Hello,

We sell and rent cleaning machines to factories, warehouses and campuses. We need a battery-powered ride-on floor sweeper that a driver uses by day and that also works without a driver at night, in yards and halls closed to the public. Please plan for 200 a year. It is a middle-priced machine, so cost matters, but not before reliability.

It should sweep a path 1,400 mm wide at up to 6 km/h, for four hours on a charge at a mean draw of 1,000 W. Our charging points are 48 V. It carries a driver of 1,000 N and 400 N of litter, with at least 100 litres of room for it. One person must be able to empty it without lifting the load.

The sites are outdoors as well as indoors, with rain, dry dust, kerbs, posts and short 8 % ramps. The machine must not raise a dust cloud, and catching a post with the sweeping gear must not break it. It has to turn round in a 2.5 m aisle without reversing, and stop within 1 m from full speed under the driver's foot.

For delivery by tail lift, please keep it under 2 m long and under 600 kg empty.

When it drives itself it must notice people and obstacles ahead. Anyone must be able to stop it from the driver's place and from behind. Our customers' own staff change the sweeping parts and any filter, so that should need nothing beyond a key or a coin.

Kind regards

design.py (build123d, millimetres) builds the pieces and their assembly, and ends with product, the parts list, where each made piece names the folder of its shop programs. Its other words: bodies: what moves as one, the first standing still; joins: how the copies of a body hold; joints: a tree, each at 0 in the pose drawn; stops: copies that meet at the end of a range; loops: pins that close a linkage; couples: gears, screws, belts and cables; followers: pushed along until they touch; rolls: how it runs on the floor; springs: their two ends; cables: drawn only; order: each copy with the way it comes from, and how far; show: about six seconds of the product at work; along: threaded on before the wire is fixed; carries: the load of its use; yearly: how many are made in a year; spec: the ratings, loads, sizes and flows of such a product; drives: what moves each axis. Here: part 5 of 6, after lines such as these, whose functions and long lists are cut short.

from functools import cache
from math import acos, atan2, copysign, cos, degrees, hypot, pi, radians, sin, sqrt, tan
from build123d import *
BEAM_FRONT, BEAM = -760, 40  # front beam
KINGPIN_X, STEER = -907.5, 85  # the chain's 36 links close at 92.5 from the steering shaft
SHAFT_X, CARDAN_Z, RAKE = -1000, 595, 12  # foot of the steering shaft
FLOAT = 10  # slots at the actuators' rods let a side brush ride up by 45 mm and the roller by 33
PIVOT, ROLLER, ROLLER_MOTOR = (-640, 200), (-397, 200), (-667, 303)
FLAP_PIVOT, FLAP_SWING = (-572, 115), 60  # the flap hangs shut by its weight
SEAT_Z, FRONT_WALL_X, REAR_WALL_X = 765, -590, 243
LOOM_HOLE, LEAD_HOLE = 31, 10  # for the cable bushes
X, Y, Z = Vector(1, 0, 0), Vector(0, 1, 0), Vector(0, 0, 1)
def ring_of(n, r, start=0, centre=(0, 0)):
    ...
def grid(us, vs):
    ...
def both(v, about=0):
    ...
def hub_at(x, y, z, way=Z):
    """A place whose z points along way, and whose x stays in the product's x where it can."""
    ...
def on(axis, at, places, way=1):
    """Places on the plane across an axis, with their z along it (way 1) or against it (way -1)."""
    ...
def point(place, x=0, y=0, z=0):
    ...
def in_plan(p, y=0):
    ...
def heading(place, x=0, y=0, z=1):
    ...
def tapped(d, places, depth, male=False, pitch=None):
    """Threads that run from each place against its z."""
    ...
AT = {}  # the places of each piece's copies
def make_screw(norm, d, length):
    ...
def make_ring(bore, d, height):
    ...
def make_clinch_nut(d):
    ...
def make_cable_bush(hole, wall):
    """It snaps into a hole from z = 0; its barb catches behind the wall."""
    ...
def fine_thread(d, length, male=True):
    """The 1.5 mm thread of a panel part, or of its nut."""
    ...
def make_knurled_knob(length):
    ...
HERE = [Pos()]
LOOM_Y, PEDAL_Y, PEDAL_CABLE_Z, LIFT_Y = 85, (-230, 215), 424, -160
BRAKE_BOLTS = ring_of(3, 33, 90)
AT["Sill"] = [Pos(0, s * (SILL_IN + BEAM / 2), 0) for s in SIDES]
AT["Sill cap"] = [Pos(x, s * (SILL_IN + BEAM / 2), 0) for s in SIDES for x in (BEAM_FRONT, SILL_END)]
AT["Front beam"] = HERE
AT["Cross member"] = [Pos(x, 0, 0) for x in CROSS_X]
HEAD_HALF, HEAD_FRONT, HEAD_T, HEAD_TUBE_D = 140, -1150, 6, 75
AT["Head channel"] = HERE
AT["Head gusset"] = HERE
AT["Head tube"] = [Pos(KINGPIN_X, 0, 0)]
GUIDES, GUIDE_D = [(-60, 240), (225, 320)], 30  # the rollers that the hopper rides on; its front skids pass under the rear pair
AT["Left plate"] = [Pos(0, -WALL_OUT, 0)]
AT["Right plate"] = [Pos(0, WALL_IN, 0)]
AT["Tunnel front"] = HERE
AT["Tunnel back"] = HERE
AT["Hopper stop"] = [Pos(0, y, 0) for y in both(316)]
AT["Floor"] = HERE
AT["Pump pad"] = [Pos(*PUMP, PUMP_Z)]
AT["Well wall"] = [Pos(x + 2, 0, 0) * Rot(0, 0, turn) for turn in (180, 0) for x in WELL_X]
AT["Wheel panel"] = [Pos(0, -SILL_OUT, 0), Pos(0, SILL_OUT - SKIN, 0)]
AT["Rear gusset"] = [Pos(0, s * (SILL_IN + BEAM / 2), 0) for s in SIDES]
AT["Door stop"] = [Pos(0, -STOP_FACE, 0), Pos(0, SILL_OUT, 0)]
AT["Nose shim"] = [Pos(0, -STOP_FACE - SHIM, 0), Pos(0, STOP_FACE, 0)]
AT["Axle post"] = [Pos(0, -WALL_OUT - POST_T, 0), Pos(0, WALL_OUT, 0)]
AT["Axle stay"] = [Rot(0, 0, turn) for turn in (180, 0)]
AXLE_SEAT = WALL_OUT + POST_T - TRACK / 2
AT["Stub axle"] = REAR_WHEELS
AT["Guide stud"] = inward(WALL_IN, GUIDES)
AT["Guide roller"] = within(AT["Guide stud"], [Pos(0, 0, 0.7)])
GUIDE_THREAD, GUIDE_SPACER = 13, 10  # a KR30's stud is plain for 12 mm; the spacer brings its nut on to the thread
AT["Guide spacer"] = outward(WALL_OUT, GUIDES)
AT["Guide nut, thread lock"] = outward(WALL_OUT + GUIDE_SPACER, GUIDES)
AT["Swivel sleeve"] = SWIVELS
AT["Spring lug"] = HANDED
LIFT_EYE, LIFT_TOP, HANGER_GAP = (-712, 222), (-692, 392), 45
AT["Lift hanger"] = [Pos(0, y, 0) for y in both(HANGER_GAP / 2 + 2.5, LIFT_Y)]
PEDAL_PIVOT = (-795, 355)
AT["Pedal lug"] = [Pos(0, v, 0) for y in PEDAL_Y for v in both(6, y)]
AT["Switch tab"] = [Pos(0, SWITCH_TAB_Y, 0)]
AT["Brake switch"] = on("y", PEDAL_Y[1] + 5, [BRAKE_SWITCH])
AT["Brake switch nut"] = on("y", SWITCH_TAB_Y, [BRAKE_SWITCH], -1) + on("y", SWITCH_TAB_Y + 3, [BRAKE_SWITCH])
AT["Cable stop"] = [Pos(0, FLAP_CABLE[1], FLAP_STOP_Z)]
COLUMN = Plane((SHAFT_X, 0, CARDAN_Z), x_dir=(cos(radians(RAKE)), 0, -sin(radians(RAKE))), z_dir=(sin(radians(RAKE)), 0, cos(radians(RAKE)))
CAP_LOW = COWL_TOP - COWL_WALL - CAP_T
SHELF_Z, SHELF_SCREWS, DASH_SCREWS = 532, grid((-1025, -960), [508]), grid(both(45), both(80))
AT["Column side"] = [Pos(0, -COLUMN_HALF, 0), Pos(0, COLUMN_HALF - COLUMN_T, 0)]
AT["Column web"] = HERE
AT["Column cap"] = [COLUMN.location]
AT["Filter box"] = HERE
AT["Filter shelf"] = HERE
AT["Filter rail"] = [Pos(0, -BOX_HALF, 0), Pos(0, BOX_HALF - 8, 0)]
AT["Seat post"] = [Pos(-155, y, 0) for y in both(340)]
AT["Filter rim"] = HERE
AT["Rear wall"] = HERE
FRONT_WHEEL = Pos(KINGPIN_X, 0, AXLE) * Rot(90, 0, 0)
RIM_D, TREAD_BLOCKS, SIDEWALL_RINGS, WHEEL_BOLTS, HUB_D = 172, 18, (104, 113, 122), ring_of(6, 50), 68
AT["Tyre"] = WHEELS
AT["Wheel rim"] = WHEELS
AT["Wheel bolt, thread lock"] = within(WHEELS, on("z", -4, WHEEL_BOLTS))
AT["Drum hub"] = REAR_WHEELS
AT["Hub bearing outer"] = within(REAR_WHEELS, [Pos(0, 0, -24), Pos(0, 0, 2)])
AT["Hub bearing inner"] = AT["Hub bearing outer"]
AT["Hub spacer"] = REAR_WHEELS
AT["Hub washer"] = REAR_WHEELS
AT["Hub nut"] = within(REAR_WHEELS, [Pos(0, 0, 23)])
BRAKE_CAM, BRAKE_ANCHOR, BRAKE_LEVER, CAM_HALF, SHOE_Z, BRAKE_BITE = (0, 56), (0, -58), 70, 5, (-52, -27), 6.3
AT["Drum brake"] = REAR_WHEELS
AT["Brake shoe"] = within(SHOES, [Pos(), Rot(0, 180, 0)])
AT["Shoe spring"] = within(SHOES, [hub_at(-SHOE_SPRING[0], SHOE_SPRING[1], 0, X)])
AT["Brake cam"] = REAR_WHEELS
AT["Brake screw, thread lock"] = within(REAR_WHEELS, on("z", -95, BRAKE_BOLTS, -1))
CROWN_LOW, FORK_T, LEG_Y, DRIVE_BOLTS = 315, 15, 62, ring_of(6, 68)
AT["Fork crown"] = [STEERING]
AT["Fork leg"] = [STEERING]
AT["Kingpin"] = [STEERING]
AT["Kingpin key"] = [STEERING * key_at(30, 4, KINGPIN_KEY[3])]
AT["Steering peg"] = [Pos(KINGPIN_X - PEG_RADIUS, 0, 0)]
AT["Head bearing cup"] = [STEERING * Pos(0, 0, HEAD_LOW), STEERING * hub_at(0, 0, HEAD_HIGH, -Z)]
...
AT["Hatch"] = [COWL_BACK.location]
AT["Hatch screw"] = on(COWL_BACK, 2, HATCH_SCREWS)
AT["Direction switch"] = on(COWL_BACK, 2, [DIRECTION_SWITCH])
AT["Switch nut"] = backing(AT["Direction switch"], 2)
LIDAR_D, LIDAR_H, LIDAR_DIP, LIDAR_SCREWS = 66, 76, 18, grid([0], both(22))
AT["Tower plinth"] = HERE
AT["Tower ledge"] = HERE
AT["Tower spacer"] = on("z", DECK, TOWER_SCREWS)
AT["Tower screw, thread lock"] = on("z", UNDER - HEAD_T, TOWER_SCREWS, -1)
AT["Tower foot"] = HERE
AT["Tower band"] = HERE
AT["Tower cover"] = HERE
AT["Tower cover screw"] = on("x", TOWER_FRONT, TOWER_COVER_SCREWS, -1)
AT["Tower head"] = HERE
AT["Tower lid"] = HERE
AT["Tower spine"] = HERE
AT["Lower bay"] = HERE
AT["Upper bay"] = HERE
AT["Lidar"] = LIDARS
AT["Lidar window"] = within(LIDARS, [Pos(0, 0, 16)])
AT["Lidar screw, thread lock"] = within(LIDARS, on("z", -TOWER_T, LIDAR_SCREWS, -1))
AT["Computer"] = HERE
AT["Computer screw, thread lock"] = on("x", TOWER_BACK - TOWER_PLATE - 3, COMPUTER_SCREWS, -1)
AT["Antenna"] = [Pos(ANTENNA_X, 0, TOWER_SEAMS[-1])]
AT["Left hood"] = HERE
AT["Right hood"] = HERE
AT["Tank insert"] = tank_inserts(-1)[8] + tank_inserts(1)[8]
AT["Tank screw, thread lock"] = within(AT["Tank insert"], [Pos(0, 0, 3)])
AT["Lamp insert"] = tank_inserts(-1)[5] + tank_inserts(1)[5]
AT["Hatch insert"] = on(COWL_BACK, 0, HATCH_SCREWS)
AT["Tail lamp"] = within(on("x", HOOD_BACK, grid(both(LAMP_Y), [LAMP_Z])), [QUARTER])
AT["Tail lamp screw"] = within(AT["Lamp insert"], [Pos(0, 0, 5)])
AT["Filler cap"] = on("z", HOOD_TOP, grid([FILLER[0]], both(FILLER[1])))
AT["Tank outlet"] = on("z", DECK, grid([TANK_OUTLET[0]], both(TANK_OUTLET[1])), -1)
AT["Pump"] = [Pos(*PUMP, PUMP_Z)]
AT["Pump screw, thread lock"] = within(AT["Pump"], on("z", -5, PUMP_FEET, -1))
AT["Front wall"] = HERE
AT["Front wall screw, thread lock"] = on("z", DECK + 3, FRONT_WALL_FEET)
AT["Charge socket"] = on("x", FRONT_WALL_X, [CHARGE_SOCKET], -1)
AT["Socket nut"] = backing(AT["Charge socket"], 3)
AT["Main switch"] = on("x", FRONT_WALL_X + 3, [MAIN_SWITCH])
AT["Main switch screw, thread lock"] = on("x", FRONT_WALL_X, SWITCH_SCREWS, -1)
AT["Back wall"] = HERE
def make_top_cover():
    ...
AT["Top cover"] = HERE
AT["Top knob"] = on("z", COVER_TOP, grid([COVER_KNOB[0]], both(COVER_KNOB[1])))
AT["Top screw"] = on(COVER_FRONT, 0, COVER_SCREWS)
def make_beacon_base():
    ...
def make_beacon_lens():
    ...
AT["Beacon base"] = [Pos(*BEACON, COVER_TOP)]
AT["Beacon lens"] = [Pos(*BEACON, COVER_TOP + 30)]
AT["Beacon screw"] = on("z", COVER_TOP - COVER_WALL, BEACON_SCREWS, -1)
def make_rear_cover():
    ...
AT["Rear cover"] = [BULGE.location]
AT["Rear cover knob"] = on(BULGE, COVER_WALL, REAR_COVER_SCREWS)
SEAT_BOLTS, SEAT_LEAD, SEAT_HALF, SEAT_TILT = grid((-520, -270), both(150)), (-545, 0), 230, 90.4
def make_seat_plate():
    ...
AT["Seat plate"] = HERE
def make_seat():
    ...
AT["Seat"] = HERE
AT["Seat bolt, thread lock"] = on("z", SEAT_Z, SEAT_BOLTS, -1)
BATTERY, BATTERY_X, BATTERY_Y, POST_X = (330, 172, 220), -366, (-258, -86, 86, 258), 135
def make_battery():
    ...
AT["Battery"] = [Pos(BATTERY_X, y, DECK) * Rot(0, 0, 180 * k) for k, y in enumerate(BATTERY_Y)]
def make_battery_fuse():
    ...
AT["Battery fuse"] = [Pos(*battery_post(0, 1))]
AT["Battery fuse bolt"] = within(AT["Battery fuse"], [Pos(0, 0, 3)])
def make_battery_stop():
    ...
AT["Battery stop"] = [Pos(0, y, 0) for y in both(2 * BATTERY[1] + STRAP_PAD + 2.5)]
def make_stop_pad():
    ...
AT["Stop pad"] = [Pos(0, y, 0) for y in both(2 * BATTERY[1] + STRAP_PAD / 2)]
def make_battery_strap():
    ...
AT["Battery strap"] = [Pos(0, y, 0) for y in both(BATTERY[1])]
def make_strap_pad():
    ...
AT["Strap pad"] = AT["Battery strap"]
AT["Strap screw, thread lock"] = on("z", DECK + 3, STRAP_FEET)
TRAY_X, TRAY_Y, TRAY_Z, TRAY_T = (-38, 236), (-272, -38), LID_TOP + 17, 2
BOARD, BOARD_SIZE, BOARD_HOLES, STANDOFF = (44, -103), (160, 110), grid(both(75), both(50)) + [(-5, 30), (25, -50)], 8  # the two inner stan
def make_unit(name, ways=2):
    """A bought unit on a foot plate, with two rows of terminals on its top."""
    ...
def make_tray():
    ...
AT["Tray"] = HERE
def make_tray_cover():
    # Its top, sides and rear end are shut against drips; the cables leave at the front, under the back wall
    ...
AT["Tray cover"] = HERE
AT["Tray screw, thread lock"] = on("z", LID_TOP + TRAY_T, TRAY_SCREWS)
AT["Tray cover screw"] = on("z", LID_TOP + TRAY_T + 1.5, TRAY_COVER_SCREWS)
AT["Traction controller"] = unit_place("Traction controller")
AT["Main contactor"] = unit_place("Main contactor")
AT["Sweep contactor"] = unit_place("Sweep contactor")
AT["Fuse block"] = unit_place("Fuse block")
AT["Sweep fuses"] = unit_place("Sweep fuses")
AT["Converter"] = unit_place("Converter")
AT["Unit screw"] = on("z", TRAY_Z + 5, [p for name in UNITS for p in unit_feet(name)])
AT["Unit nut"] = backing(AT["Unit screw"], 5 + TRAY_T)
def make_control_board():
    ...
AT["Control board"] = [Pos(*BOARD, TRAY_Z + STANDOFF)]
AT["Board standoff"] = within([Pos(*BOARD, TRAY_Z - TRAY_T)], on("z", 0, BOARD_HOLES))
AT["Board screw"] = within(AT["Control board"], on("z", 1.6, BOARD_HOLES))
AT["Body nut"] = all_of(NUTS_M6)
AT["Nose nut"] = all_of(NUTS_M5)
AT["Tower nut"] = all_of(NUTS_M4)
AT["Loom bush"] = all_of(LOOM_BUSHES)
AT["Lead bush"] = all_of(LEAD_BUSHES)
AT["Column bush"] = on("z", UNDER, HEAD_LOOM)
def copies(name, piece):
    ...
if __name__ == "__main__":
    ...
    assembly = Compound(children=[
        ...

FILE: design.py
        *copies("Top cover", make_top_cover()),  # Top cover
        *copies("Top knob", make_knurled_knob(10)),  # Top knob
        *copies("Top screw", make_screw("ISO7380", 6, 10)),  # Top screw
        *copies("Beacon base", make_beacon_base()),  # Beacon base
        *copies("Beacon lens", make_beacon_lens()),  # Beacon lens
        *copies("Beacon screw", make_screw("ISO7380", 5, 12)),  # Beacon screw
        *copies("Rear cover", make_rear_cover()),  # Rear cover
        *copies("Rear cover knob", make_knurled_knob(10)),  # Rear cover knob
        *copies("Seat plate", make_seat_plate()),  # Seat plate
        *copies("Seat", make_seat()),  # Seat
        *copies("Seat bolt, thread lock", make_screw("ISO4017", 8, 16)),  # Seat bolt, thread lock
        *copies("Battery", make_battery()),  # Battery
        *copies("Battery fuse", make_battery_fuse()),  # Battery fuse
        *copies("Battery fuse bolt", make_screw("ISO4017", 8, 12)),  # Battery fuse bolt
        *copies("Battery stop", make_battery_stop()),  # Battery stop
        *copies("Stop pad", make_stop_pad()),  # Stop pad
        *copies("Battery strap", make_battery_strap()),  # Battery strap
        *copies("Strap pad", make_strap_pad()),  # Strap pad
        *copies("Strap screw, thread lock", make_screw("ISO4762", 6, 10)),  # Strap screw, thread lock
        *copies("Tray", make_tray()),  # Tray
        *copies("Tray cover", make_tray_cover()),  # Tray cover
        *copies("Tray screw, thread lock", make_screw("ISO4762", 6, 12)),  # Tray screw, thread lock
        *copies("Tray cover screw", make_screw("ISO4762", 6, 12)),  # Tray cover screw
        *copies("Traction controller", make_unit("Traction controller", 4)),  # Traction controller
        *copies("Main contactor", make_unit("Main contactor")),  # Main contactor
        *copies("Sweep contactor", make_unit("Sweep contactor")),  # Sweep contactor
        *copies("Fuse block", make_unit("Fuse block", 5)),  # Fuse block
        *copies("Sweep fuses", make_unit("Sweep fuses", 4)),  # Sweep fuses
        *copies("Converter", make_unit("Converter")),  # Converter
        *copies("Unit screw", make_screw("ISO7380", 5, 10)),  # Unit screw
        *copies("Unit nut", make_clinch_nut(5)),  # Unit nut
        *copies("Control board", make_control_board()),  # Control board
        *copies("Board standoff", make_ring(3, 4.2, STANDOFF + TRAY_T)),  # Board standoff
        *copies("Board screw", make_screw("ISO4762", 3, 8)),  # Board screw
        *copies("Body nut", make_clinch_nut(6)),  # Body nut
        *copies("Nose nut", make_clinch_nut(5)),  # Nose nut
        *copies("Tower nut", make_clinch_nut(4)),  # Tower nut
        *copies("Loom bush", make_cable_bush(LOOM_HOLE, 3)),  # Loom bush
        *copies("Lead bush", make_cable_bush(LEAD_HOLE, 3)),  # Lead bush
        *copies("Column bush", make_cable_bush(LOOM_HOLE, HEAD_T)),  # Column bush
    ])


# ---------------------------------------------------------------- product
FRAME, NOSE, DOOR, HOPPER, HOOD_PAINT, BLACK = "#4a4c66 paint", "#646a7a paint", "#596272 paint", "#565a82 paint", "#8294a9 paint", "#1c1e24 paint"
HOOD, WHITE, BLACK_PLASTIC, ZINC, STEEL = "#8294a9 plastic", "#e4e5ee paint", "black plastic", "zinc steel", "steel"
PIECES = {
    "Sill": {"folder": "sill", "material": "mild steel S235", "finish": FRAME},
    "Sill cap": {"folder": "sill_cap", "material": "mild steel S235", "finish": FRAME},
    "Front beam": {"folder": "front_beam", "material": "mild steel S235", "finish": FRAME},
    "Cross member": {"folder": "cross_member", "material": "mild steel S235", "finish": FRAME},
    "Head channel": {"folder": "head_channel", "material": "mild steel S235", "finish": FRAME},
    "Head gusset": {"folder": "head_gusset", "material": "mild steel S235", "finish": FRAME},
    "Head tube": {"folder": "head_tube", "material": "mild steel S235", "finish": FRAME},
    "Left plate": {"folder": "left_plate", "material": "mild steel S235", "finish": FRAME},
    "Right plate": {"folder": "right_plate", "material": "mild steel S235", "finish": FRAME},
    "Tunnel front": {"folder": "tunnel_front", "material": "mild steel S235", "finish": FRAME},
    "Tunnel back": {"folder": "tunnel_back", "material": "mild steel S235", "finish": FRAME},
    "Hopper stop": {"folder": "hopper_stop", "material": "mild steel S235", "finish": FRAME},
    "Floor": {"folder": "floor", "material": "mild steel S235", "finish": FRAME},
    "Pump pad": {"folder": "pump_pad", "material": "mild steel S235", "finish": FRAME},
    "Well wall": {"folder": "well_wall", "material": "mild steel S235", "finish": FRAME},
    "Wheel panel": {"folder": "wheel_panel", "material": "mild steel S235", "finish": FRAME},
    "Rear gusset": {"folder": "rear_gusset", "material": "mild steel S235", "finish": FRAME},
    "Door stop": {"folder": "door_stop", "material": "mild steel S235", "finish": FRAME},
    "Nose shim": {"folder": "nose_shim", "material": "steel DC01", "finish": ZINC},
    "Axle post": {"folder": "axle_post", "material": "structural steel S355", "finish": FRAME},
    "Axle stay": {"folder": "axle_stay", "material": "structural steel S355", "finish": FRAME},
    "Stub axle": {"folder": "stub_axle", "material": "structural steel S355", "finish": FRAME, "threads": tapped(16, [Pos(0, 0, 45)], 26, True)},
    "Guide stud": {"bought": "sealed stud track roller KR30, 30 x 14", "finish": STEEL, "threads": tapped(12, [hub_at(0, 0, -25, -Z)], GUIDE_THREAD, True, 1.5)},
    "Guide roller": {"bought": "sealed stud track roller KR30, 30 x 14", "finish": STEEL},
    "Guide spacer": {"bought": "spacer tube 20 x 12.5 x 10", "finish": ZINC},
    "Guide nut, thread lock": {"bought": "ISO4035 M12x1.5"},
    "Swivel sleeve": {"folder": "swivel_sleeve", "material": "mild steel S235", "finish": FRAME},
    "Spring lug": {"folder": "spring_lug", "material": "mild steel S235", "finish": FRAME},
    "Lift hanger": {"folder": "lift_hanger", "material": "mild steel S235", "finish": FRAME},
    "Pedal lug": {"folder": "pedal_lug", "material": "mild steel S235", "finish": FRAME},
    "Switch tab": {"folder": "switch_tab", "material": "mild steel S235", "finish": FRAME},
    "Cable stop": {"folder": "cable_stop", "material": "mild steel S235", "finish": FRAME},
    "Column side": {"folder": "column_side", "material": "mild steel S235", "finish": FRAME},
    "Column web": {"folder": "column_web", "material": "mild steel S235", "finish": FRAME},
    "Column cap": {"folder": "column_cap", "material": "mild steel S235", "finish": FRAME},
    "Filter box": {"folder": "filter_box", "material": "mild steel S235", "finish": FRAME},
    "Filter shelf": {"folder": "filter_shelf", "material": "mild steel S235", "finish": FRAME},
    "Filter rail": {"folder": "filter_rail", "material": "mild steel S235", "finish": FRAME},
    "Seat post": {"folder": "seat_post", "material": "mild steel S235", "finish": FRAME},
    "Filter rim": {"folder": "filter_rim", "material": "mild steel S235", "finish": FRAME},
    "Rear wall": {"folder": "rear_wall", "material": "mild steel S235", "finish": FRAME},
    "Tyre": {"bought": "solid rubber wheel 300 x 100 on a steel rim", "finish": "black rubber", "material": "rubber NR", "grams": 5200},
    "Wheel rim": {"bought": "solid rubber wheel 300 x 100 on a steel rim", "finish": "black paint", "material": "mild steel S235", "grams": 2200},
    "Wheel bolt, thread lock": {"bought": "ISO4017 M10x20", "finish": "blackened steel"},
    "Drum hub": {"folder": "drum_hub", "material": "cast iron", "finish": "zinc steel"},
    "Hub bearing outer": {"bought": "sealed ball bearing 6205-2RS", "finish": STEEL},
    "Hub bearing inner": {"bought": "sealed ball bearing 6205-2RS", "finish": STEEL},
    "Hub spacer": {"folder": "hub_spacer", "material": "free-cutting steel 11SMnPb30", "finish": ZINC},
    "Hub washer": {"folder": "hub_washer", "material": "steel C45", "finish": ZINC},
    "Hub nut": {"bought": "ISO7040 M16"},
    "Drum brake": {"bought": "cable drum brake 130 x 25 with return springs, 120 N m", "finish": ZINC, "grams": 780, "threads": tapped(8, on("z", AXLE_SEAT, BRAKE_BOLTS, -1), 14)},
    "Brake shoe": {"bought": "cable drum brake 130 x 25 with return springs, 120 N m", "finish": "aluminium", "grams": 155},
    "Shoe spring": {"bought": "cable drum brake 130 x 25 with return springs, 120 N m", "finish": STEEL, "material": "spring steel", "grams": 10},
    "Brake cam": {"bought": "cable drum brake 130 x 25 with return springs, 120 N m", "finish": ZINC, "grams": 90},
    "Brake screw, thread lock": {"bought": "ISO7380 M8x30"},
    "Fork crown": {"folder": "fork_crown", "material": "structural steel S355", "finish": BLACK},
    "Fork leg": {"folder": "fork_leg", "material": "structural steel S355", "finish": BLACK},
    "Kingpin": {"folder": "kingpin", "material": "structural steel S355", "finish": BLACK, "threads": tapped(20, [Pos(0, 0, 497)], 15, True, 1.5)},
    "Kingpin key": {"bought": "parallel key DIN 6885 A 8 x 7 x 22", "finish": STEEL},
    "Steering peg": {"folder": "steering_peg", "material": "structural steel S355", "finish": BLACK},
    "Head bearing cup": {"bought": "tapered roller bearing 32007, sealed", "finish": STEEL, "grams": 90},
    "Head bearing cone": {"bought": "tapered roller bearing 32007, sealed", "finish": STEEL, "grams": 130},
    "Kingpin washer": {"bought": "ISO7089 M20"},
    "Kingpin nut, thread lock": {"bought": "ISO4035 M20x1.5"},
    "Traction drive": {"bought": "wheel drive, brushless motor IP65 48 V 1200 W 3000 rpm with encoder, 8 N m brake and planetary gearbox 28:1", "finish": "#3a3d42 paint", "grams": 12500, "threads": tapped(8, on("z", -LEG_Y, DRIVE_BOLTS, -1), 16)},
    "Traction output": {"bought": "wheel drive, brushless motor IP65 48 V 1200 W 3000 rpm with encoder, 8 N m brake and planetary gearbox 28:1", "finish": STEEL, "grams": 2000, "threads": tapped(10, on("z", -10, WHEEL_BOLTS), 14)},
    "Drive bolt, thread lock": {"bought": "ISO4762 M8x25"},
    "Kingpin sprocket": {"bought": "sprocket 08B 30 teeth, bore 30 with keyway", "finish": "blackened steel", "material": "steel C45"},
    "Shaft sprocket": {"bought": "sprocket 08B 10 teeth, bore 20, with relieved hub", "finish": "blackened steel", "material": "steel C45"},
    "Chain": {"bought": "roller chain 08B, 36 links", "finish": "blackened steel", "material": "steel C45"},
    "Flange housing": {"bought": "flange ball bearing unit KFL004, bore 20, with set screws", "finish": ZINC, "grams": 130},
    "Flange inner ring": {"bought": "flange ball bearing unit KFL004, bore 20, with set screws", "finish": STEEL, "grams": 50, "threads": tapped(4, [SET_SCREW], 4)},
    "Set screw, thread lock": {"bought": "ISO4026 M4x4"},
    "Flange screw, thread lock": {"bought": "ISO4762 M8x16"},
    "Flange bolt": {"bought": "ISO7380 M8x25"},
    "Flange nut": {"bought": "ISO7040 M8"},
    "Lower shaft": {"folder": "lower_shaft", "material": "steel C45", "finish": "blackened steel"},
    "Steering gear": {"folder": "steering_gear", "material": "steel C45", "finish": "blackened steel"},
    "Servo pinion": {"folder": "servo_pinion", "material": "steel C45", "finish": "blackened steel"},
    "Steering shelf": {"folder": "steering_shelf", "material": "mild steel S235", "finish": ZINC},
    "Shelf shim": {"bought": "shim washer 6 x 18 x 1", "finish": STEEL},
    "Shelf screw, thread lock": {"bought": "ISO7380 M6x12"},
    "Steering servo": {"bought": "servo gearmotor 48 V 200 W with driver, absolute encoder and planetary gearbox 20:1", "finish": BLACK, "grams": 2250, "threads": tapped(5, on("z", SHELF_Z, SERVO_SCREWS, -1), 10)},
    "Servo shaft": {"bought": "servo gearmotor 48 V 200 W with driver, absolute encoder and planetary gearbox 20:1", "finish": STEEL},
    "Servo screw, thread lock": {"bought": "ISO7380 M5x12"},
    "Pinion pin": {"bought": "spring pin ISO 8752 5 x 28", "finish": STEEL},
    "Yoke": {"bought": "universal joint 32 mm, bores 20", "finish": "blackened steel", "grams": 110},
    "Cardan cross": {"bought": "universal joint 32 mm, bores 20", "finish": STEEL, "grams": 30},
    "Upper shaft": {"folder": "upper_shaft", "material": "steel C45", "finish": "blackened steel", "threads": tapped(12, [Pos(0, 0, WHEEL_SEAT + 49)], 17, True)},
    "Steering pin": {"bought": "spring pin ISO 8752 6 x 32", "finish": STEEL},
    "Hand wheel key": {"bought": "parallel key DIN 6885 A 5 x 5 x 20", "finish": STEEL},
    "Hand wheel": {"bought": "steering wheel 300 with spinner knob, bore 16 with keyway", "finish": "#252d3a plastic", "grams": 1100},
    "Hand wheel washer": {"bought": "ISO7089 M12"},
    "Hand wheel nut": {"bought": "ISO7040 M12"},
    "Bristles": {"bought": "side brush 550, polypropylene on a plastic disc", "finish": "#2b2f3d plastic", "material": "PP", "grams": 900},
    "Brush disc": {"bought": "side brush 550, polypropylene on a plastic disc", "finish": "#d4d2d0 plastic", "material": "PP", "grams": 1000},
    "Brush hub": {"folder": "brush_hub", "material": "aluminium 6061-T6", "finish": "aluminium"},
    "Brush knob": {"bought": "star knob 32 with stud M8 x 30", "finish": BLACK_PLASTIC, "grams": 25, "threads": tapped(8, HERE, 30, True)},
    "Brush washer": {"bought": "large washer ISO 7093 M6", "finish": ZINC},
    "Brush screw, thread lock": {"bought": "ISO4762 M6x16"},
    "Brush motor": {"bought": "brushless motor IP65 48 V 100 W with driver, Hall sensors and gearbox 30:1, 100 rpm", "finish": "#4a5058 paint", "grams": 3450, "threads": tapped(6, on("z", SEAT_PLATE, GEARBOX_BOLTS, -1), 14)},
    "Brush shaft": {"bought": "brushless motor IP65 48 V 100 W with driver, Hall sensors and gearbox 30:1, 100 rpm", "finish": STEEL, "threads": tapped(6, [hub_at(0, 0, DISC_TOP + 0.5, -Z)], 17.5)},
    "Gearbox screw, thread lock": {"bought": "ISO7380 M6x16"},
    "Arm hanger": {"folder": "arm_hanger", "material": "mild steel S235", "finish": BLACK},

    "Swivel top": {"folder": "swivel_top", "material": "mild steel S235", "finish": BLACK},
    "Swivel foot": {"folder": "swivel_foot", "material": "mild steel S235", "finish": BLACK},
    "Swivel bush": {"bought": "flanged plain bearing 12 x 14 x 12", "finish": "bronze", "material": "phosphor bronze"},
    "Swivel pin": {"bought": "grooved clevis pin 12 x 71", "finish": ZINC},
    "Swivel clip": {"bought": "DIN6799 9"},
    "Swivel spring": {"folder": "swivel_spring", "material": "spring steel", "finish": STEEL},
    "Arm plate": {"folder": "arm_plate", "material": "mild steel S235", "finish": BLACK},
    "Plate ear": {"folder": "plate_ear", "material": "mild steel S235", "finish": BLACK},
    "Arm cheek": {"folder": "arm_cheek", "material": "mild steel S235", "finish": BLACK},
    "Arm sleeve": {"folder": "arm_sleeve", "material": "mild steel S235", "finish": BLACK},
    "Arm bush": {"bought": "flanged plain bearing 12 x 14 x 12", "finish": "bronze", "material": "phosphor bronze"},
    "Arm pin": {"bought": "grooved clevis pin 12 x 59", "finish": ZINC},
    "Arm clip": {"bought": "DIN6799 9"},
    "Arm link": {"folder": "arm_link", "material": "mild steel S235", "finish": BLACK},
    "Link pin": {"bought": "grooved clevis pin 8 x 14", "finish": ZINC},
    "Link clip": {"bought": "DIN6799 6"},
    "Actuator": {"bought": "linear actuator IP65 12 V 3 A, 1000 N, 30 mm, self-locking lead screw, limit switches and potentiometer", "finish": "aluminium", "grams": 750},
    "Actuator rod": {"bought": "linear actuator IP65 12 V 3 A, 1000 N, 30 mm, self-locking lead screw, limit switches and potentiometer", "finish": STEEL, "grams": 120},
    "Top pin": {"bought": "grooved clevis pin 8 x 59", "finish": ZINC},
    "Top clip": {"bought": "DIN6799 6"},
    "Rod pin": {"bought": "grooved clevis pin 8 x 36", "finish": ZINC},
    "Rod clip": {"bought": "DIN6799 6"},
    "Cross shaft": {"folder": "cross_shaft", "material": "steel C45", "finish": ZINC},
    "Arm key": {"bought": "parallel key DIN 6885 A 6 x 6 x 25", "finish": STEEL},
    "Cross pin": {"bought": "spring pin ISO 8752 6 x 32", "finish": STEEL},
    "Drive arm hub": {"folder": "drive_arm_hub", "material": "mild steel S235", "finish": BLACK},
    "Lever hub": {"folder": "lever_hub", "material": "mild steel S235", "finish": BLACK},
    "Idler arm hub": {"folder": "idler_arm_hub", "material": "mild steel S235", "finish": BLACK},
    "Arm knob": {"bought": "star knob 63 with stud M8 x 16", "finish": BLACK_PLASTIC, "grams": 70, "threads": tapped(8, HERE, 16, True)},
    "Lift lever": {"folder": "lift_lever", "material": "mild steel S235", "finish": BLACK},
    "Idler arm": {"folder": "idler_arm", "material": "mild steel S235", "finish": BLACK},
    "Drive arm": {"folder": "drive_arm", "material": "mild steel S235", "finish": BLACK},
    "Roller boss": {"folder": "roller_boss", "material": "mild steel S235", "finish": BLACK},
    "Roller bearing outer": {"bought": "sealed ball bearing 6204-2RS", "finish": STEEL},
    "Roller bearing inner": {"bought": "sealed ball bearing 6204-2RS", "finish": STEEL},
    "Bearing spacer": {"folder": "bearing_spacer", "material": "free-cutting steel 11SMnPb30", "finish": ZINC},
    "Idler spacer": {"folder": "idler_spacer", "material": "free-cutting steel 11SMnPb30", "finish": ZINC},
    "Spindle": {"folder": "spindle", "material": "steel C45", "finish": ZINC, "threads": tapped(12, [Pos(0, 0, 436)], 21, True)},
    "Drive dog": {"bought": "spring pin ISO 8752 8 x 60", "finish": STEEL},
    "Pulley key": {"bought": "parallel key DIN 6885 A 6 x 6 x 20", "finish": STEEL},
    "Spindle washer": {"bought": "thick washer DIN 7349 M12", "finish": ZINC},
    "Spindle nut": {"bought": "ISO7040 M12"},
    "Roller core": {"bought": "roller brush 300 x 700, polypropylene in V rows", "finish": BLACK_PLASTIC, "material": "PP", "grams": 3200},
    "Roller bristles": {"bought": "roller brush 300 x 700, polypropylene in V rows", "finish": "#b9b39a plastic", "material": "PP", "grams": 2600},
    "Roller pulley": {"folder": "roller_pulley", "material": "aluminium 6061-T6", "finish": "aluminium"},
    "Motor pulley": {"folder": "motor_pulley", "material": "free-cutting steel 11SMnPb30", "finish": ZINC},
    "Belt": {"bought": "V-belt XPZ 900", "finish": "black rubber", "material": "rubber CR"},
    "Belt guard": {"folder": "belt_guard", "material": "steel DC01", "finish": BLACK},
    "Guard spacer": {"bought": "spacer tube 12 x 6.5 x 65", "finish": ZINC},
    "Guard screw, thread lock": {"bought": "ISO4762 M6x75"},
    "Roller motor": {"bought": "brushless motor IP65 48 V 700 W 2400 rpm with driver and Hall sensors", "finish": "#3a3d42 paint", "grams": 6800, "threads": tapped(6, on("z", ARM_Y, MOTOR_BOLTS), 14)},
    "Roller motor shaft": {"bought": "brushless motor IP65 48 V 700 W 2400 rpm with driver and Hall sensors", "finish": STEEL},
    "Pulley pin": {"bought": "spring pin ISO 8752 5 x 28", "finish": STEEL},
    "Motor screw, thread lock": {"bought": "ISO4762 M6x20"},
    "Tunnel cover": {"folder": "tunnel_cover", "material": "mild steel S235", "finish": BLACK},
    "Cover knob": {"bought": "star knob 32 with stud M5 x 8", "finish": BLACK_PLASTIC, "grams": 15, "threads": tapped(5, HERE, 8, True)},
    "Side skirt": {"folder": "side_skirt", "material": "rubber NBR", "finish": "black rubber"},
    "Side strip": {"folder": "side_strip", "material": "mild steel S235", "finish": BLACK},
    "Left skirt screw": {"bought": "ISO7380 M6x16"},
    "Left skirt nut": {"bought": "CLINCH M6"},
    "Right skirt screw": {"bought": "ISO7380 M5x12"},
    "Cross skirt": {"folder": "cross_skirt", "material": "rubber NBR", "finish": "black rubber"},
    "Cross strip": {"folder": "cross_strip", "material": "mild steel S235", "finish": ZINC},
    "Cross skirt screw": {"bought": "ISO7380 M6x14"},
    "Cross skirt nut": {"bought": "CLINCH M6"},
    "Flap carrier": {"folder": "flap_carrier", "material": "mild steel S235", "finish": BLACK},
    "Flap lug": {"folder": "flap_lug", "material": "mild steel S235", "finish": BLACK},
    "Flap pin": {"bought": "grooved clevis pin 8 x 15", "finish": ZINC},
    "Flap clip": {"bought": "DIN6799 6"},
    "Filter": {"bought": "pleated polyester panel filter 580 x 401 x 80, 3.5 m2, with gasket, top ribs and pull strap", "finish": "#7fa6cf plastic", "grams": 3000},
    "Filter door": {"folder": "filter_door", "material": "mild steel S235", "finish": BLACK},
    "Filter wedge": {"folder": "filter_wedge", "material": "mild steel S235", "finish": BLACK},
    "Filter knob": {"bought": "knurled knob 24 with stud M6 x 12", "finish": BLACK_PLASTIC, "grams": 12, "threads": tapped(6, HERE, 12, True)},
    "Door gasket": {"folder": "door_gasket", "material": "foam", "finish": "black foam"},
    "Lid gasket": {"folder": "lid_gasket", "material": "foam", "finish": "black foam"},
    "Gasket spacer": {"bought": "spacer washer 12 x 6.4 x 2", "finish": ZINC},
    "Filter lid": {"folder": "filter_lid", "material": "mild steel S235", "finish": BLACK},
    "Lid screw, thread lock": {"bought": "ISO4762 M6x12"},
    "Scroll": {"folder": "scroll", "material": "mild steel S235", "finish": BLACK},
    "Scroll plate": {"folder": "scroll_plate", "material": "mild steel S235", "finish": BLACK},
    "Scroll spacer": {"bought": "spacer tube 15 x 6.5 x 70", "finish": ZINC},
    "Scroll bolt, thread lock": {"bought": "ISO4762 M6x80"},
    "Fan motor": {"bought": "brushless motor IP65 48 V 250 W 2900 rpm with driver and Hall sensors", "finish": "#3a3d42 paint", "grams": 2600, "threads": tapped(5, on("z", SCROLL_TOP + 3, FAN_BOLTS, -1), 12)},
    "Fan motor screw, thread lock": {"bought": "ISO7380 M5x12"},
    "Fan shaft": {"bought": "brushless motor IP65 48 V 250 W 2900 rpm with driver and Hall sensors", "finish": STEEL, "threads": tapped(5, [hub_at(0, 0, SCROLL_TOP - 29.5, -Z)], 13.5)},
    "Impeller": {"bought": "backward-curved fan impeller 220 x 60, clockwise from the hub's side, D bore 12", "finish": "aluminium", "grams": 450},
    "Impeller washer": {"bought": "large washer ISO 7093 M5", "finish": ZINC},
    "Impeller screw, thread lock": {"bought": "ISO4762 M5x12"},
    "Shaker plate": {"folder": "shaker_plate", "material": "mild steel S235", "finish": BLACK},
    "Buffer": {"bought": "rubber mount 20 x 30, stud and thread M6", "finish": "black rubber", "material": "rubber NR", "grams": 25, "threads": tapped(6, [Pos(0, 0, 8)], 8, True) + tapped(6, [hub_at(0, 0, -BUFFER_H, -Z)], 9)},
    "Shaker spacer": {"bought": "spacer tube 10 x 6.5 x 12", "finish": ZINC},
    "Shaker washer": {"bought": "large washer ISO 7093 M6", "finish": ZINC},
    "Buffer screw, thread lock": {"bought": "ISO7380 M6x20"},
    "Shaker motor": {"bought": "foot-mounted motor 12 V 60 W 3000 rpm with suppressor", "finish": ZINC, "grams": 950},
    "Shaker shaft": {"bought": "foot-mounted motor 12 V 60 W 3000 rpm with suppressor", "finish": STEEL},
    "Shaker stud": {"bought": "STUD M5x16"},
    "Shaker nut": {"bought": "ISO7040 M5"},
    "Eccentric": {"folder": "eccentric", "material": "free-cutting steel 11SMnPb30", "finish": ZINC},
    "Eccentric pin": {"bought": "spring pin ISO 8752 4 x 40", "finish": STEEL},
    "Hopper shell": {"folder": "hopper_shell", "material": "steel DC01", "finish": HOPPER},
    "Hopper top": {"folder": "hopper_top", "material": "steel DC01", "finish": HOPPER},
    "Hopper side": {"folder": "hopper_side", "material": "steel DC01", "finish": HOPPER},
    "Hopper axle": {"folder": "hopper_axle", "material": "mild steel S235", "finish": HOPPER},
    "Hopper skid": {"folder": "hopper_skid", "material": "mild steel S235", "finish": HOPPER},
    "Hopper handle": {"folder": "hopper_handle", "material": "mild steel S235", "finish": "#69727f paint"},
    "Handle plug": {"bought": "ribbed tube plug 22 x 2.5", "finish": BLACK_PLASTIC, "material": "LDPE"},
    "Hopper tyre": {"bought": "polyurethane wheel 90 x 20, plain bore 12", "finish": "#1d2130 rubber", "material": "TPU"},
    "Hopper wheel": {"bought": "polyurethane wheel 90 x 20, plain bore 12", "finish": "aluminium", "grams": 110},
    "Axle washer": {"bought": "large washer ISO 7093 M6", "finish": ZINC},
    "Axle screw, thread lock": {"bought": "ISO7380 M6x12"},
    "Mouth seal": {"folder": "mouth_seal", "material": "foam", "finish": "black foam"},
    "Top seal": {"folder": "top_seal", "material": "foam", "finish": "black foam"},
    "Latch lug": {"folder": "latch_lug", "material": "mild steel S235", "finish": HOPPER},
    "Latch": {"folder": "latch", "material": "mild steel S235", "finish": ZINC},
    "Latch grip": {"bought": "vinyl grip for a 10 x 4 lever", "finish": "#c8324b plastic", "material": "PVC"},
    "Latch bolt": {"bought": "ISO4017 M8x20"},
    "Latch washer": {"bought": "DIN137 M8"},
    "Latch nut": {"bought": "ISO7040 M8"},
    "Nose": {"folder": "nose", "material": "mild steel S235", "finish": NOSE},
    "Bumper rail": {"folder": "bumper_rail", "material": "mild steel S235", "finish": NOSE},
    "Deck": {"folder": "deck", "material": "mild steel S235", "finish": NOSE},
    "Deck screw, thread lock": {"bought": "ISO7380 M6x10"},
    "Nose bolt, thread lock": {"bought": "ISO7380 M8x12", "finish": "stainless steel"},
    "Cowl guide": {"folder": "cowl_guide", "material": "mild steel S235", "finish": NOSE},
    "Mat": {"bought": "ribbed rubber floor mat 992 x 186", "finish": "#8a7d6e rubber", "material": "rubber NR"},
    "Left door": {"folder": "left_door", "material": "mild steel S235", "finish": DOOR},
    "Right door": {"folder": "right_door", "material": "mild steel S235", "finish": DOOR},
    "Door apron": {"folder": "door_apron", "material": "mild steel S235", "finish": DOOR},
    "Fixed leaf": {"bought": "die-cast hinge 54 x 52", "finish": "#26282d paint", "material": "zinc"},
    "Moving leaf": {"bought": "die-cast hinge 54 x 52", "finish": "#26282d paint", "material": "zinc"},
    "Fixed leaf screw": {"bought": "ISO7380 M6x12", "finish": "stainless steel"},
    "Moving leaf screw": {"bought": "ISO7380 M6x12", "finish": "stainless steel"},
    "Fixed leaf nut": {"bought": "CLINCH M6"},
    "Moving leaf nut": {"bought": "CLINCH M6"},
    "Lock": {"bought": "quarter-turn cam lock M22 with spring detent", "finish": "#2a2426 plastic", "grams": 30, "threads": fine_thread(22, 10)},
    "Lock nut": {"bought": "panel nut M22 x 1.5", "finish": ZINC, "threads": fine_thread(22, 5, False)},
    "Lock barrel": {"bought": "quarter-turn cam lock M22 with spring detent", "finish": "blackened steel", "threads": tapped(5, [hub_at(0, 0, -15.8, -Z)], 11.8)},
    "Lock cam": {"folder": "lock_cam", "material": "mild steel S235", "finish": ZINC},
    "Lock screw, thread lock": {"bought": "ISO7380 M5x10"},
    "Headlamp": {"bought": "LED lamp 12 V 9 W, 140 x 56", "finish": "white plastic", "grams": 120},
    "Headlamp screw": {"bought": "ISO7380 M5x10"},
    "Sonar": {"bought": "ultrasonic sensor 12 V, M22", "finish": BLACK_PLASTIC, "grams": 15, "threads": fine_thread(22, 12)},
    "Sonar nut": {"bought": "panel nut M22 x 1.5", "finish": ZINC, "threads": fine_thread(22, 5, False)},
    "Nozzle": {"bought": "bulkhead mist nozzle M12 with 0.5 bar anti-drip valve, for 8 mm hose", "finish": "brass", "threads": tapped(12, HERE, 11, True)},
    "Nozzle nut": {"bought": "ISO4035 M12"},
    "Horn": {"bought": "disc horn 12 V 3 A, 105 dB, with stud M8", "finish": "black paint", "grams": 190, "threads": tapped(8, HERE, 18, True)},
    "Horn nut": {"bought": "ISO7040 M8"},
    "Pedal arm": {"folder": "pedal_arm", "material": "mild steel S235", "finish": BLACK},
    "Pedal plate": {"folder": "pedal_plate", "material": "mild steel S235", "finish": BLACK},
    "Pedal rubber": {"bought": "ribbed pedal rubber 76 x 68", "finish": "black rubber", "material": "rubber NR"},
    "Pedal pin": {"bought": "grooved clevis pin 8 x 21", "finish": ZINC},
    "Pedal clip": {"bought": "DIN6799 6"},
    "Pedal spring": {"folder": "pedal_spring", "material": "spring steel", "finish": STEEL},
    "Brake switch": {"bought": "inductive switch M12 x 1, normally closed, 4 mm range, 10 to 60 V, with plug", "finish": "chrome", "grams": 30, "threads": tapped(12, [Pos(0, 0, 40)], 40, True, 1)},
    "Brake switch nut": {"bought": "ISO4035 M12x1"},
    "Cable adjuster": {"bought": "Bowden cable adjuster M8 x 55", "finish": ZINC, "threads": tapped(8, HERE, ADJUSTER, True)},
    "Adjuster nut": {"bought": "ISO4035 M8"},
    "Throttle": {"bought": "Hall accelerator pedal 0 to 5 V with return spring and stops", "finish": BLACK_PLASTIC, "grams": 300},
    "Treadle": {"bought": "Hall accelerator pedal 0 to 5 V with return spring and stops", "finish": "#2b2c38 plastic", "grams": 150},
    "Throttle screw": {"bought": "ISO7380 M5x10"},
    "Cowl": {"folder": "cowl", "material": "HDPE", "finish": "#5f708a plastic"},
    "Dash": {"folder": "dash", "material": "mild steel S235", "finish": BLACK},
    "Dash screw, thread lock": {"bought": "ISO7380 M6x12"},
    "Rocker switch": {"bought": "SWITCH rocker", "finish": BLACK_PLASTIC},
    "Stop button": {"bought": "emergency stop button 22 mm, latching, 2 NC 6 A", "finish": "red plastic", "grams": 50, "threads": fine_thread(22, 12)},
    "Key switch": {"bought": "key switch 22 mm, off, manual and automatic, 3 poles, 6 A", "finish": "chrome", "grams": 50, "threads": fine_thread(22, 12)},
    "Horn button": {"bought": "push button 22 mm, momentary, 1 NO, IP65", "finish": BLACK_PLASTIC, "grams": 25, "threads": fine_thread(22, 12)},
    "Dash nut": {"bought": "panel nut M22 x 1.5", "finish": ZINC, "threads": fine_thread(22, 5, False)},
    "Stop button nut": {"bought": "panel nut M22 x 1.5", "finish": ZINC, "threads": fine_thread(22, 5, False)},
    "Battery meter": {"bought": "battery meter 12 V, CAN, M34", "finish": BLACK_PLASTIC, "grams": 40, "threads": fine_thread(34, 12)},
    "Meter nut": {"bought": "panel nut M34 x 1.5", "finish": ZINC, "threads": fine_thread(34, 5, False)},
    "Hatch": {"folder": "hatch", "material": "mild steel S235", "finish": "#101a33 paint"},
    "Hatch screw": {"bought": "ISO7380 M5x12"},
    "Direction switch": {"bought": "rotary switch, forward, neutral and reverse, 6 A, M40", "finish": "#141a2b plastic", "grams": 250, "threads": fine_thread(40, 12)},
    "Switch nut": {"bought": "panel nut M40 x 1.5", "finish": ZINC, "threads": fine_thread(40, 5, False)},
    "Tower plinth": {"folder": "tower_plinth", "material": "mild steel S235", "finish": WHITE},
    "Tower ledge": {"folder": "tower_ledge", "material": "mild steel S235", "finish": WHITE},
    "Tower spacer": {"bought": "spacer tube 10 x 6.5 x 30", "finish": ZINC},
    "Tower screw, thread lock": {"bought": "ISO4762 M6x45"},
    "Tower foot": {"folder": "tower_foot", "material": "mild steel S235", "finish": WHITE},
    "Tower band": {"folder": "tower_band", "material": "mild steel S235", "finish": WHITE},
    "Tower cover": {"folder": "tower_cover", "material": "mild steel S235", "finish": WHITE},
    "Tower cover screw": {"bought": "ISO7380 M4x6", "finish": "stainless steel"},
    "Tower head": {"folder": "tower_head", "material": "mild steel S235", "finish": WHITE},
    "Tower lid": {"folder": "tower_lid", "material": "mild steel S235", "finish": WHITE},
    "Tower spine": {"folder": "tower_spine", "material": "mild steel S235", "finish": WHITE},
    "Lower bay": {"folder": "lower_bay", "material": "mild steel S235", "finish": WHITE},
    "Upper bay": {"folder": "upper_bay", "material": "mild steel S235", "finish": WHITE},
    "Lidar": {"bought": "16-line lidar 12 V 8 W, Ethernet", "finish": "#a9b1b8 paint", "grams": 380, "threads": tapped(4, on("z", 0, LIDAR_SCREWS, -1), 10)},
    "Lidar window": {"bought": "16-line lidar 12 V 8 W, Ethernet", "finish": "#14506b plastic", "grams": 40},
    "Lidar screw, thread lock": {"bought": "ISO7380 M4x8"},
    "Computer": {"bought": "navigation computer 12 V 25 W with satellite receiver and inertial sensor", "finish": "#202226 paint", "grams": 800},
    "Computer screw, thread lock": {"bought": "ISO7380 M4x8"},
    "Antenna": {"bought": "satellite antenna 122 on a mast with stud M6", "finish": "#262f40 plastic", "grams": 280, "threads": tapped(6, HERE, 9, True)},
    "Left hood": {"folder": "left_hood", "material": "HDPE", "finish": HOOD},
    "Right hood": {"folder": "right_hood", "material": "HDPE", "finish": HOOD},
    "Tank insert": {"bought": "closed-end knurled heat-set insert M8", "finish": "brass", "threads": tapped(8, HERE, 16)},
    "Tank screw, thread lock": {"bought": "ISO7380 M8x16"},
    "Lamp insert": {"bought": "closed-end knurled heat-set insert M5", "finish": "brass", "threads": tapped(5, HERE, 12)},
    "Hatch insert": {"bought": "closed-end knurled heat-set insert M5", "finish": "brass", "threads": tapped(5, HERE, 12)},
    "Tail lamp": {"bought": "LED tail lamp 12 V 2 W, 116 x 44, with slotted holes", "finish": "#b3121f plastic", "grams": 60},
    "Tail lamp screw": {"bought": "ISO7380 M5x12"},
    "Filler cap": {"bought": "spin-weld flush filler 50 with vented cap", "finish": BLACK_PLASTIC, "material": "HDPE"},
    "Tank outlet": {"bought": "spin-weld tank outlet 16 with strainer, for 8 mm hose", "finish": "white plastic", "material": "HDPE"},
    "Pump": {"bought": "diaphragm water pump 12 V 25 W with check valve and pressure switch", "finish": BLACK_PLASTIC, "grams": 600},
    "Pump screw, thread lock": {"bought": "ISO7380 M5x12"},
    "Front wall": {"folder": "front_wall", "material": "mild steel S235", "finish": HOOD_PAINT},
    "Front wall screw, thread lock": {"bought": "ISO7380 M6x10"},
    "Charge socket": {"bought": "charging socket 48 V 25 A with inhibit contact and cap, M30", "finish": BLACK_PLASTIC, "grams": 60, "threads": fine_thread(30, 12)},
    "Socket nut": {"bought": "panel nut M30 x 1.5", "finish": ZINC, "threads": fine_thread(30, 5, False)},
    "Main switch": {"bought": "battery isolator switch 48 V 300 A, surface mount, with removable knob", "finish": "red plastic", "grams": 190, "threads": tapped(5, on("z", 0, [(u, u) for u in both(22)], -1), 12)},
    "Main switch screw, thread lock": {"bought": "ISO7380 M5x12"},
    "Back wall": {"folder": "back_wall", "material": "mild steel S235", "finish": HOOD_PAINT},
    "Top cover": {"folder": "top_cover", "material": "ASA", "finish": "#93a2b3 plastic"},
    "Top knob": {"bought": "knurled knob 24 with stud M6 x 10", "finish": BLACK_PLASTIC, "grams": 12, "threads": tapped(6, HERE, 10, True)},
    "Top screw": {"bought": "ISO7380 M6x10"},
    "Beacon base": {"bought": "LED beacon 12 V 6 W, amber", "finish": BLACK_PLASTIC, "grams": 200, "threads": tapped(5, on("z", 0, ring_of(3, 32), -1), 12)},
    "Beacon lens": {"bought": "LED beacon 12 V 6 W, amber", "finish": "#f59a14 plastic", "material": "PC"},
    "Beacon screw": {"bought": "ISO7380 M5x12"},
    "Rear cover": {"folder": "rear_cover", "material": "ASA", "finish": HOOD},
    "Rear cover knob": {"bought": "knurled knob 24 with stud M6 x 10", "finish": BLACK_PLASTIC, "grams": 12, "threads": tapped(6, HERE, 10, True)},
    "Seat plate": {"folder": "seat_plate", "material": "mild steel S235", "finish": BLACK},
    "Seat": {"bought": "vinyl seat on a steel pan with seat switch", "finish": "#2f3542 plastic", "grams": 6500, "threads": tapped(8, on("z", SEAT_Z + 3, SEAT_BOLTS, -1), 16)},
    "Seat bolt, thread lock": {"bought": "ISO4017 M8x16"},
    "Battery": {"bought": "lithium iron phosphate battery 12.8 V 100 Ah with M8 terminals, for four in series, with built-in protection 100 A, 200 A for 5 s", "finish": "#51606e plastic", "grams": 12000, "threads": tapped(8, on("z", BATTERY[2] + 10, grid(both(POST_X), [0])), 14)},
    "Battery fuse": {"bought": "terminal fuse 58 V 150 A in a covered holder, for an M8 post", "finish": "red plastic", "grams": 110},
    "Battery fuse bolt": {"bought": "ISO4017 M8x12"},
    "Battery stop": {"folder": "battery_stop", "material": "mild steel S235", "finish": FRAME},
    "Stop pad": {"bought": "self-adhesive sponge rubber strip 20 x 4, pressed to 3", "finish": "black rubber", "material": "rubber EPDM"},
    "Battery strap": {"folder": "battery_strap", "material": "mild steel S235", "finish": ZINC},
    "Strap pad": {"bought": "self-adhesive sponge rubber strip 40 x 4, pressed to 3", "finish": "black rubber", "material": "rubber EPDM"},
    "Strap screw, thread lock": {"bought": "ISO4762 M6x10"},
    "Tray": {"folder": "tray", "material": "mild steel S235", "finish": ZINC},
    "Tray cover": {"folder": "tray_cover", "material": "mild steel S235", "finish": ZINC},
    "Tray screw, thread lock": {"bought": "ISO4762 M6x12"},
    "Tray cover screw": {"bought": "ISO4762 M6x12"},
    "Traction controller": {"bought": "brushless motor controller 48 V 100 A, CAN, with precharge, contactor weld check, enable, inhibit and pedal inputs, and brake output", "finish": "aluminium", "grams": 1100},
    "Main contactor": {"bought": "contactor 48 V 150 A, coil 12 V", "finish": BLACK_PLASTIC, "grams": 400},
    "Sweep contactor": {"bought": "contactor 48 V 100 A, coil 12 V", "finish": BLACK_PLASTIC, "grams": 400},
    "Fuse block": {"bought": "fuse block 58 V: 125 A main, 40 A sweep, 30 A charge, 15 A steering, 10 A converter", "finish": BLACK_PLASTIC, "grams": 200},
    "Sweep fuses": {"bought": "fuse block 58 V: 25 A roller, 10 A fan, 5 A for each side brush", "finish": BLACK_PLASTIC, "grams": 120},
    "Converter": {"bought": "converter 48 V to 12 V 300 W with enable input and current limit", "finish": "aluminium", "grams": 450},
    "Unit screw": {"bought": "ISO7380 M5x10"},
    "Unit nut": {"bought": "CLINCH M5"},
    "Control board": {"folder": "control_board", "material": "FR4", "finish": "green plastic"},
    "Board standoff": {"bought": "STANDOFF M3x10"},
    "Board screw": {"bought": "ISO4762 M3x8"},
    "Body nut": {"bought": "CLINCH M6"},
    "Nose nut": {"bought": "CLINCH M5"},
    "Tower nut": {"bought": "CLINCH M4"},
    "Loom bush": {"bought": "snap bush 31 for a wall of 3", "finish": BLACK_PLASTIC, "material": "PA6"},
    "Lead bush": {"bought": "snap bush 10 for a wall of 3", "finish": BLACK_PLASTIC, "material": "PA6"},
    "Column bush": {"bought": "snap bush 31 for a wall of 6", "finish": BLACK_PLASTIC, "material": "PA6"},
}
RIDES = {  # the bodies that a piece's copies are shared among; all others are on the frame
    "Tyre": ["left wheel", "right wheel", "front wheel"],
    "Wheel rim": ["left wheel", "right wheel", "front wheel"],
    "Wheel bolt, thread lock": ["left wheel", "right wheel", "front wheel"],
    "Drum hub": ["left wheel", "right wheel"],
    "Hub bearing outer": ["left wheel", "right wheel"],
    "Brake cam": ["left brake cam", "right brake cam"],
    "Fork crown": ["fork"],
    "Fork leg": ["fork"],
    "Kingpin": ["fork"],
    "Kingpin key": ["fork"],
    "Steering peg": ["fork"],
    "Head bearing cone": ["fork"],
    "Kingpin washer": ["fork"],
    "Kingpin nut, thread lock": ["fork"],
    "Traction drive": ["fork"],
    "Traction output": ["front wheel"],
    "Drive bolt, thread lock": ["fork"],
    "Kingpin sprocket": ["fork"],
    "Shaft sprocket": ["steering shaft"],
    "Flange inner ring": ["steering shaft", "steering shaft", "hand wheel", "roller arms", "roller arms"],
    "Set screw, thread lock": ["steering shaft", "steering shaft", "hand wheel", "roller arms", "roller arms"],
    "Lower shaft": ["steering shaft"],
    "Steering gear": ["steering shaft"],
    "Servo pinion": ["servo shaft"],
    "Servo shaft": ["servo shaft"],
    "Pinion pin": ["servo shaft"],
    "Yoke": ["steering shaft", "hand wheel"],
    "Cardan cross": ["cardan cross"],
    "Upper shaft": ["hand wheel"],
    "Steering pin": ["steering shaft", "steering shaft", "steering shaft", "hand wheel"],
    "Hand wheel key": ["hand wheel"],
    "Hand wheel": ["hand wheel"],
    "Hand wheel washer": ["hand wheel"],
    "Hand wheel nut": ["hand wheel"],
    "Bristles": ["left brush", "right brush"],
    "Brush disc": ["left brush", "right brush"],
    "Brush hub": ["left brush", "right brush"],
    "Brush knob": ["left brush", "right brush"],
    "Brush washer": ["left brush", "right brush"],
    "Brush screw, thread lock": ["left brush", "right brush"],
    "Brush motor": ["left carrier", "right carrier"],
    "Brush shaft": ["left brush", "right brush"],
    "Gearbox screw, thread lock": ["left carrier", "right carrier"],
    "Arm hanger": ["left swivel", "right swivel"],
    "Swivel top": ["left swivel", "right swivel"],
    "Swivel foot": ["left swivel", "right swivel"],
    "Arm plate": ["left carrier", "right carrier"],
    "Plate ear": ["left carrier", "right carrier"],
    "Arm cheek": ["left arm", "right arm"],
    "Arm sleeve": ["left arm", "right arm"],
    "Arm bush": ["left arm", "right arm"],
    "Arm pin": ["left swivel", "left carrier", "right swivel", "right carrier"],
    "Arm clip": ["left swivel", "left carrier", "right swivel", "right carrier"],
    "Arm link": ["left link", "right link"],
    "Link pin": ["left swivel", "left carrier", "right swivel", "right carrier"],
    "Link clip": ["left swivel", "left carrier", "right swivel", "right carrier"],
    "Actuator": ["left ram", "right ram", "roller ram"],
    "Actuator rod": ["left rod", "right rod", "roller rod"],
    "Top pin": ["left swivel", "right swivel", "frame"],
    "Top clip": ["left swivel", "right swivel", "frame"],
    "Rod pin": ["left pin", "right pin", "roller pin"],
    "Rod clip": ["left pin", "right pin", "roller pin"],
    "Cross shaft": ["roller arms"],
    "Arm key": ["roller arms"],
    "Cross pin": ["roller arms"],
    "Drive arm hub": ["roller arms"],
    "Lever hub": ["roller arms"],
    "Idler arm hub": ["roller arms"],
    "Arm knob": ["roller arms"],
    "Lift lever": ["roller arms"],
    "Idler arm": ["roller arms"],
    "Drive arm": ["roller arms"],
    "Roller boss": ["roller arms"],
    "Roller bearing outer": ["roller arms"],
    "Roller bearing inner": ["roller"],
    "Bearing spacer": ["roller", "roller arms"],
    "Idler spacer": ["roller"],
    "Spindle": ["roller"],
    "Drive dog": ["roller"],
    "Pulley key": ["roller"],
    "Spindle washer": ["roller"],
    "Spindle nut": ["roller"],
    "Roller core": ["roller"],
    "Roller bristles": ["roller"],
    "Roller pulley": ["roller"],
    "Motor pulley": ["roller motor shaft"],
    "Belt": ["roller arms"],
    "Belt guard": ["roller arms"],
    "Guard spacer": ["roller arms"],
    "Guard screw, thread lock": ["roller arms"],
    "Roller motor": ["roller arms"],
    "Roller motor shaft": ["roller motor shaft"],
    "Pulley pin": ["roller motor shaft"],
    "Motor screw, thread lock": ["roller arms"],
    "Cross skirt": ["flap", "frame"],
    "Cross strip": ["flap", "frame"],
    "Cross skirt screw": ["flap", "frame"],
    "Cross skirt nut": ["flap", "frame"],
    "Flap carrier": ["flap"],
    "Flap lug": ["flap"],
    "Fan shaft": ["fan"],
    "Impeller": ["fan"],
    "Impeller washer": ["fan"],
    "Impeller screw, thread lock": ["fan"],
    "Shaker plate": ["shaker plate"],
    "Shaker motor": ["shaker plate"],
    "Shaker stud": ["shaker plate"],
    "Shaker nut": ["shaker plate"],
    "Shaker shaft": ["shaker"],
    "Eccentric": ["shaker"],
    "Eccentric pin": ["shaker"],
    "Hopper shell": ["hopper"],
    "Hopper top": ["hopper"],
    "Hopper side": ["hopper"],
    "Hopper axle": ["hopper"],
    "Hopper skid": ["hopper"],
    "Hopper handle": ["hopper"],
    "Handle plug": ["hopper"],
    "Hopper tyre": ["hopper wheel 1", "hopper wheel 2", "hopper wheel 3", "hopper wheel 4"],
    "Hopper wheel": ["hopper wheel 1", "hopper wheel 2", "hopper wheel 3", "hopper wheel 4"],
    "Axle washer": ["hopper"],
    "Axle screw, thread lock": ["hopper"],
    "Latch lug": ["hopper"],
    "Latch": ["left latch", "right latch"],
    "Latch grip": ["left latch", "right latch"],
    "Latch bolt": ["hopper"],
    "Latch washer": ["hopper"],
    "Latch nut": ["hopper"],
    "Left door": ["left door"],
    "Right door": ["right door"],
    "Door apron": ["left door", "right door"],
    "Moving leaf": ["left door", "left door", "right door", "right door", "seat", "seat"],
    "Moving leaf screw": ["left door", "left door", "right door", "right door", "seat", "seat"],
    "Moving leaf nut": ["left door", "right door", "seat"],
    "Lock": ["left door", "right door"],
    "Lock nut": ["left door", "right door"],
    "Lock barrel": ["left lock", "right lock"],
    "Lock cam": ["left lock", "right lock"],
    "Lock screw, thread lock": ["left lock", "right lock"],
    "Pedal arm": ["flap pedal", "brake pedal"],
    "Pedal plate": ["flap pedal", "brake pedal"],
    "Pedal rubber": ["flap pedal", "brake pedal"],
    "Treadle": ["treadle"],
    "Seat plate": ["seat"],
    "Seat": ["seat"],
    "Seat bolt, thread lock": ["seat"],
    "Guide roller": ["guide roller 1", "guide roller 2", "guide roller 3", "guide roller 4"],
    "Brake shoe": ["left shoe 1", "left shoe 2", "right shoe 1", "right shoe 2"],
    "Swivel pin": ["left swivel", "right swivel"],
    "Swivel clip": ["left swivel", "right swivel"],
}

def each(name, *numbers):
    return [f"{name}-{k}" for k in numbers or range(1, len(AT[name]) + 1)]


def share(name, k, of=2):
    """The numbers of the k-th equal share of a piece's copies."""
    return range(k * len(AT[name]) // of + 1, (k + 1) * len(AT[name]) // of + 1)


BODIES = {"frame": []}
for name, carriers in RIDES.items():
    for k, copy in enumerate(each(name)):
        BODIES.setdefault(carriers[k * len(carriers) // len(AT[name])], []).append(copy)


def hinge(name, on, at, axis, moves=None, **more):
    return {"name": name, "type": "hinge", "on": on, "moves": moves or name, "at": tuple(at), "axis": tuple(axis), **more}


def slide(name, on, at, axis, moves=None, **more):
    return {**hinge(name, on, at, axis, moves, **more), "type": "slide"}


def floating(name, on, at, along, axis, moves, after):
    """An actuator's pin in its slot. The brush hangs on it, until the floor pushes the brush up."""
    return {**hinge(name, on, at, along, moves), "type": "turn-slide", "about": tuple(axis), "range": {"slide": [0, FLOAT], "turn": [-180, 180]}, "after": after, "holds_by": "load"}


def about(name, on, place, moves=None, **more):
    return hinge(name, on, point(place), heading(place), moves, **more)


HANDS = list(enumerate(("left", "right")))
JOINTS = [
    hinge("steering", "frame", (KINGPIN_X, 0, 400), Z, "fork", range=[-STEER, STEER]),
    hinge("traction", "fork", point(FRONT_WHEEL), -Y, "front wheel"),
    hinge("steering shaft", "frame", (SHAFT_X, 0, 500), Z),
    hinge("servo shaft", "frame", (SHAFT_X, SERVO_Y, SHELF_Z), Z),
    hinge("cardan cross", "steering shaft", point(CARDAN), Y),
    hinge("hand wheel", "frame", point(COLUMN.location, z=CAP_LOW), COLUMN.z_dir),
    hinge("roller arms", "frame", in_plan(PIVOT), Y),
    hinge("roller", "roller arms", in_plan(ROLLER), Y),
    hinge("roller motor shaft", "roller arms", in_plan(ROLLER_MOTOR, ARM_Y), Y),
    hinge("roller ram", "frame", point(RAMS[2]), Y),
    slide("roller lift", "roller ram", point(RAMS[2]), heading(RAMS[2]), "roller rod", range=[-LIFT_STROKE, 0]),
    floating("roller float", "roller arms", in_plan(LIFT_EYE, LIFT_Y), heading(RAMS[2], z=-1), Y, "roller pin", {"roller lift": -LIFT_TOUCH}),
    hinge("fan", "frame", (*FAN, SCROLL_TOP), -Z),
    slide("shaker plate", "frame", (SHAKER_X, 0, BUFFER_LOW), Z, range=[0, SHAKER_FLOAT], holds_by="load"),  # the eccentric throws it up, and it falls back on the filter
    about("shaker", "shaker plate", SHAKER_AXIS),
    hinge("flap pedal", "frame", in_plan(PEDAL_PIVOT, PEDAL_Y[0]), -Y, range=[0, PEDAL_SWING]),
    hinge("brake pedal", "frame", in_plan(PEDAL_PIVOT, PEDAL_Y[1]), -Y, range=[0, BRAKE_BITE]),  # it ends on the drums; the rest of its slot is for the wires' stretch and the linings' wear
    hinge("treadle", "frame", in_plan(THROTTLE_PIVOT, THROTTLE[1]), -Y, range=[0, THROTTLE_SWING], holds_by=["Throttle-1", "Treadle-1"]),  # its own spring returns it
    hinge("flap", "frame", in_plan(FLAP_PIVOT), Y),
    hinge("seat", "frame", in_plan(SEAT_HINGE), -Y, range=[0, SEAT_TILT], holds_by="hand"),  # tipped up, it leans on the hand wheel
    slide("hopper", "frame", in_plan(GUIDES[0]), HOPPER_WAY, range=[HOPPER_HOME, HOPPER_RUN], comes_out=True, after={"left latch": LATCH_SWING, "right latch": LATCH_SWING},
          holds_by="hand"),  # unlatched, it is let down its skids by the handle; there it stands on its wheels, and rolls out level
    *[about(f"guide roller {k + 1}", "frame", place) for k, place in enumerate(AT["Guide roller"])],
    *[about(f"hopper wheel {k + 1}", "hopper", place) for k, place in enumerate(CASTORS)],
]
LOOPS = [{"between": ["cardan cross", "hand wheel"], "at": point(COLUMN.location, 13), "axis": tuple(COLUMN.x_dir)},
         {"between": ["roller rod", "roller pin"], "at": in_plan(LIFT_EYE, LIFT_Y), "axis": tuple(Y)}]
COUPLES = [{"follows": "steering shaft", "drive": "steering", "between": ["Shaft sprocket-1", "Kingpin sprocket-1"], "belt": "Chain-1"},
           {"follows": "servo shaft", "drive": "steering shaft", "ratio": -GEAR_TEETH / PINION_TEETH, "between": ["Servo pinion-1", "Steering gear-1"]},
           {"follows": "roller motor shaft", "drive": "roller", "between": ["Motor pulley-1", "Roller pulley-1"], "belt": "Belt-1"},
           {"follows": "flap", "drive": "flap pedal", "ratio": FLAP_SWING / PEDAL_SWING, "cable": True}]
STOPS = [{"joint": "seat", "at": 0, "between": ["Seat plate-1", "Back wall-1"]}, {"joint": "seat", "at": SEAT_TILT, "between": ["Seat-1", "Hand wheel-1"]},
         {"joint": "hopper", "at": HOPPER_HOME, "between": ["Hopper shell-1", "Hopper stop-1"]},
         *[{"joint": "flap pedal", "at": at, "between": ["Pedal arm-1", "Deck-1"]} for at in (0, PEDAL_SWING)],
         {"joint": "brake pedal", "at": 0, "between": ["Pedal arm-2", "Deck-1"]}, {"joint": "brake pedal", "at": BRAKE_BITE, "between": ["Brake shoe-1", "Drum hub-1"]},
         *[{"joint": "roller float.slide", "at": at, "between": ["Rod pin-3", "Lift lever-1"]} for at in (0, FLOAT)],
         {"joint": "shaker plate", "at": 0, "between": ["Shaker plate-1", "Filter-1"]}, {"joint": "shaker plate", "at": SHAKER_FLOAT, "between": ["Shaker plate-1", "Buffer-1"]}]
BRAKE_WIRE = span(swung(PEDAL_EYE, PEDAL_PIVOT, -BRAKE_BITE), (BEAM_FRONT, PEDAL_CABLE_Z)) - span(PEDAL_EYE, (BEAM_FRONT, PEDAL_CABLE_Z))  # what the pedal draws
FOLLOWERS = []
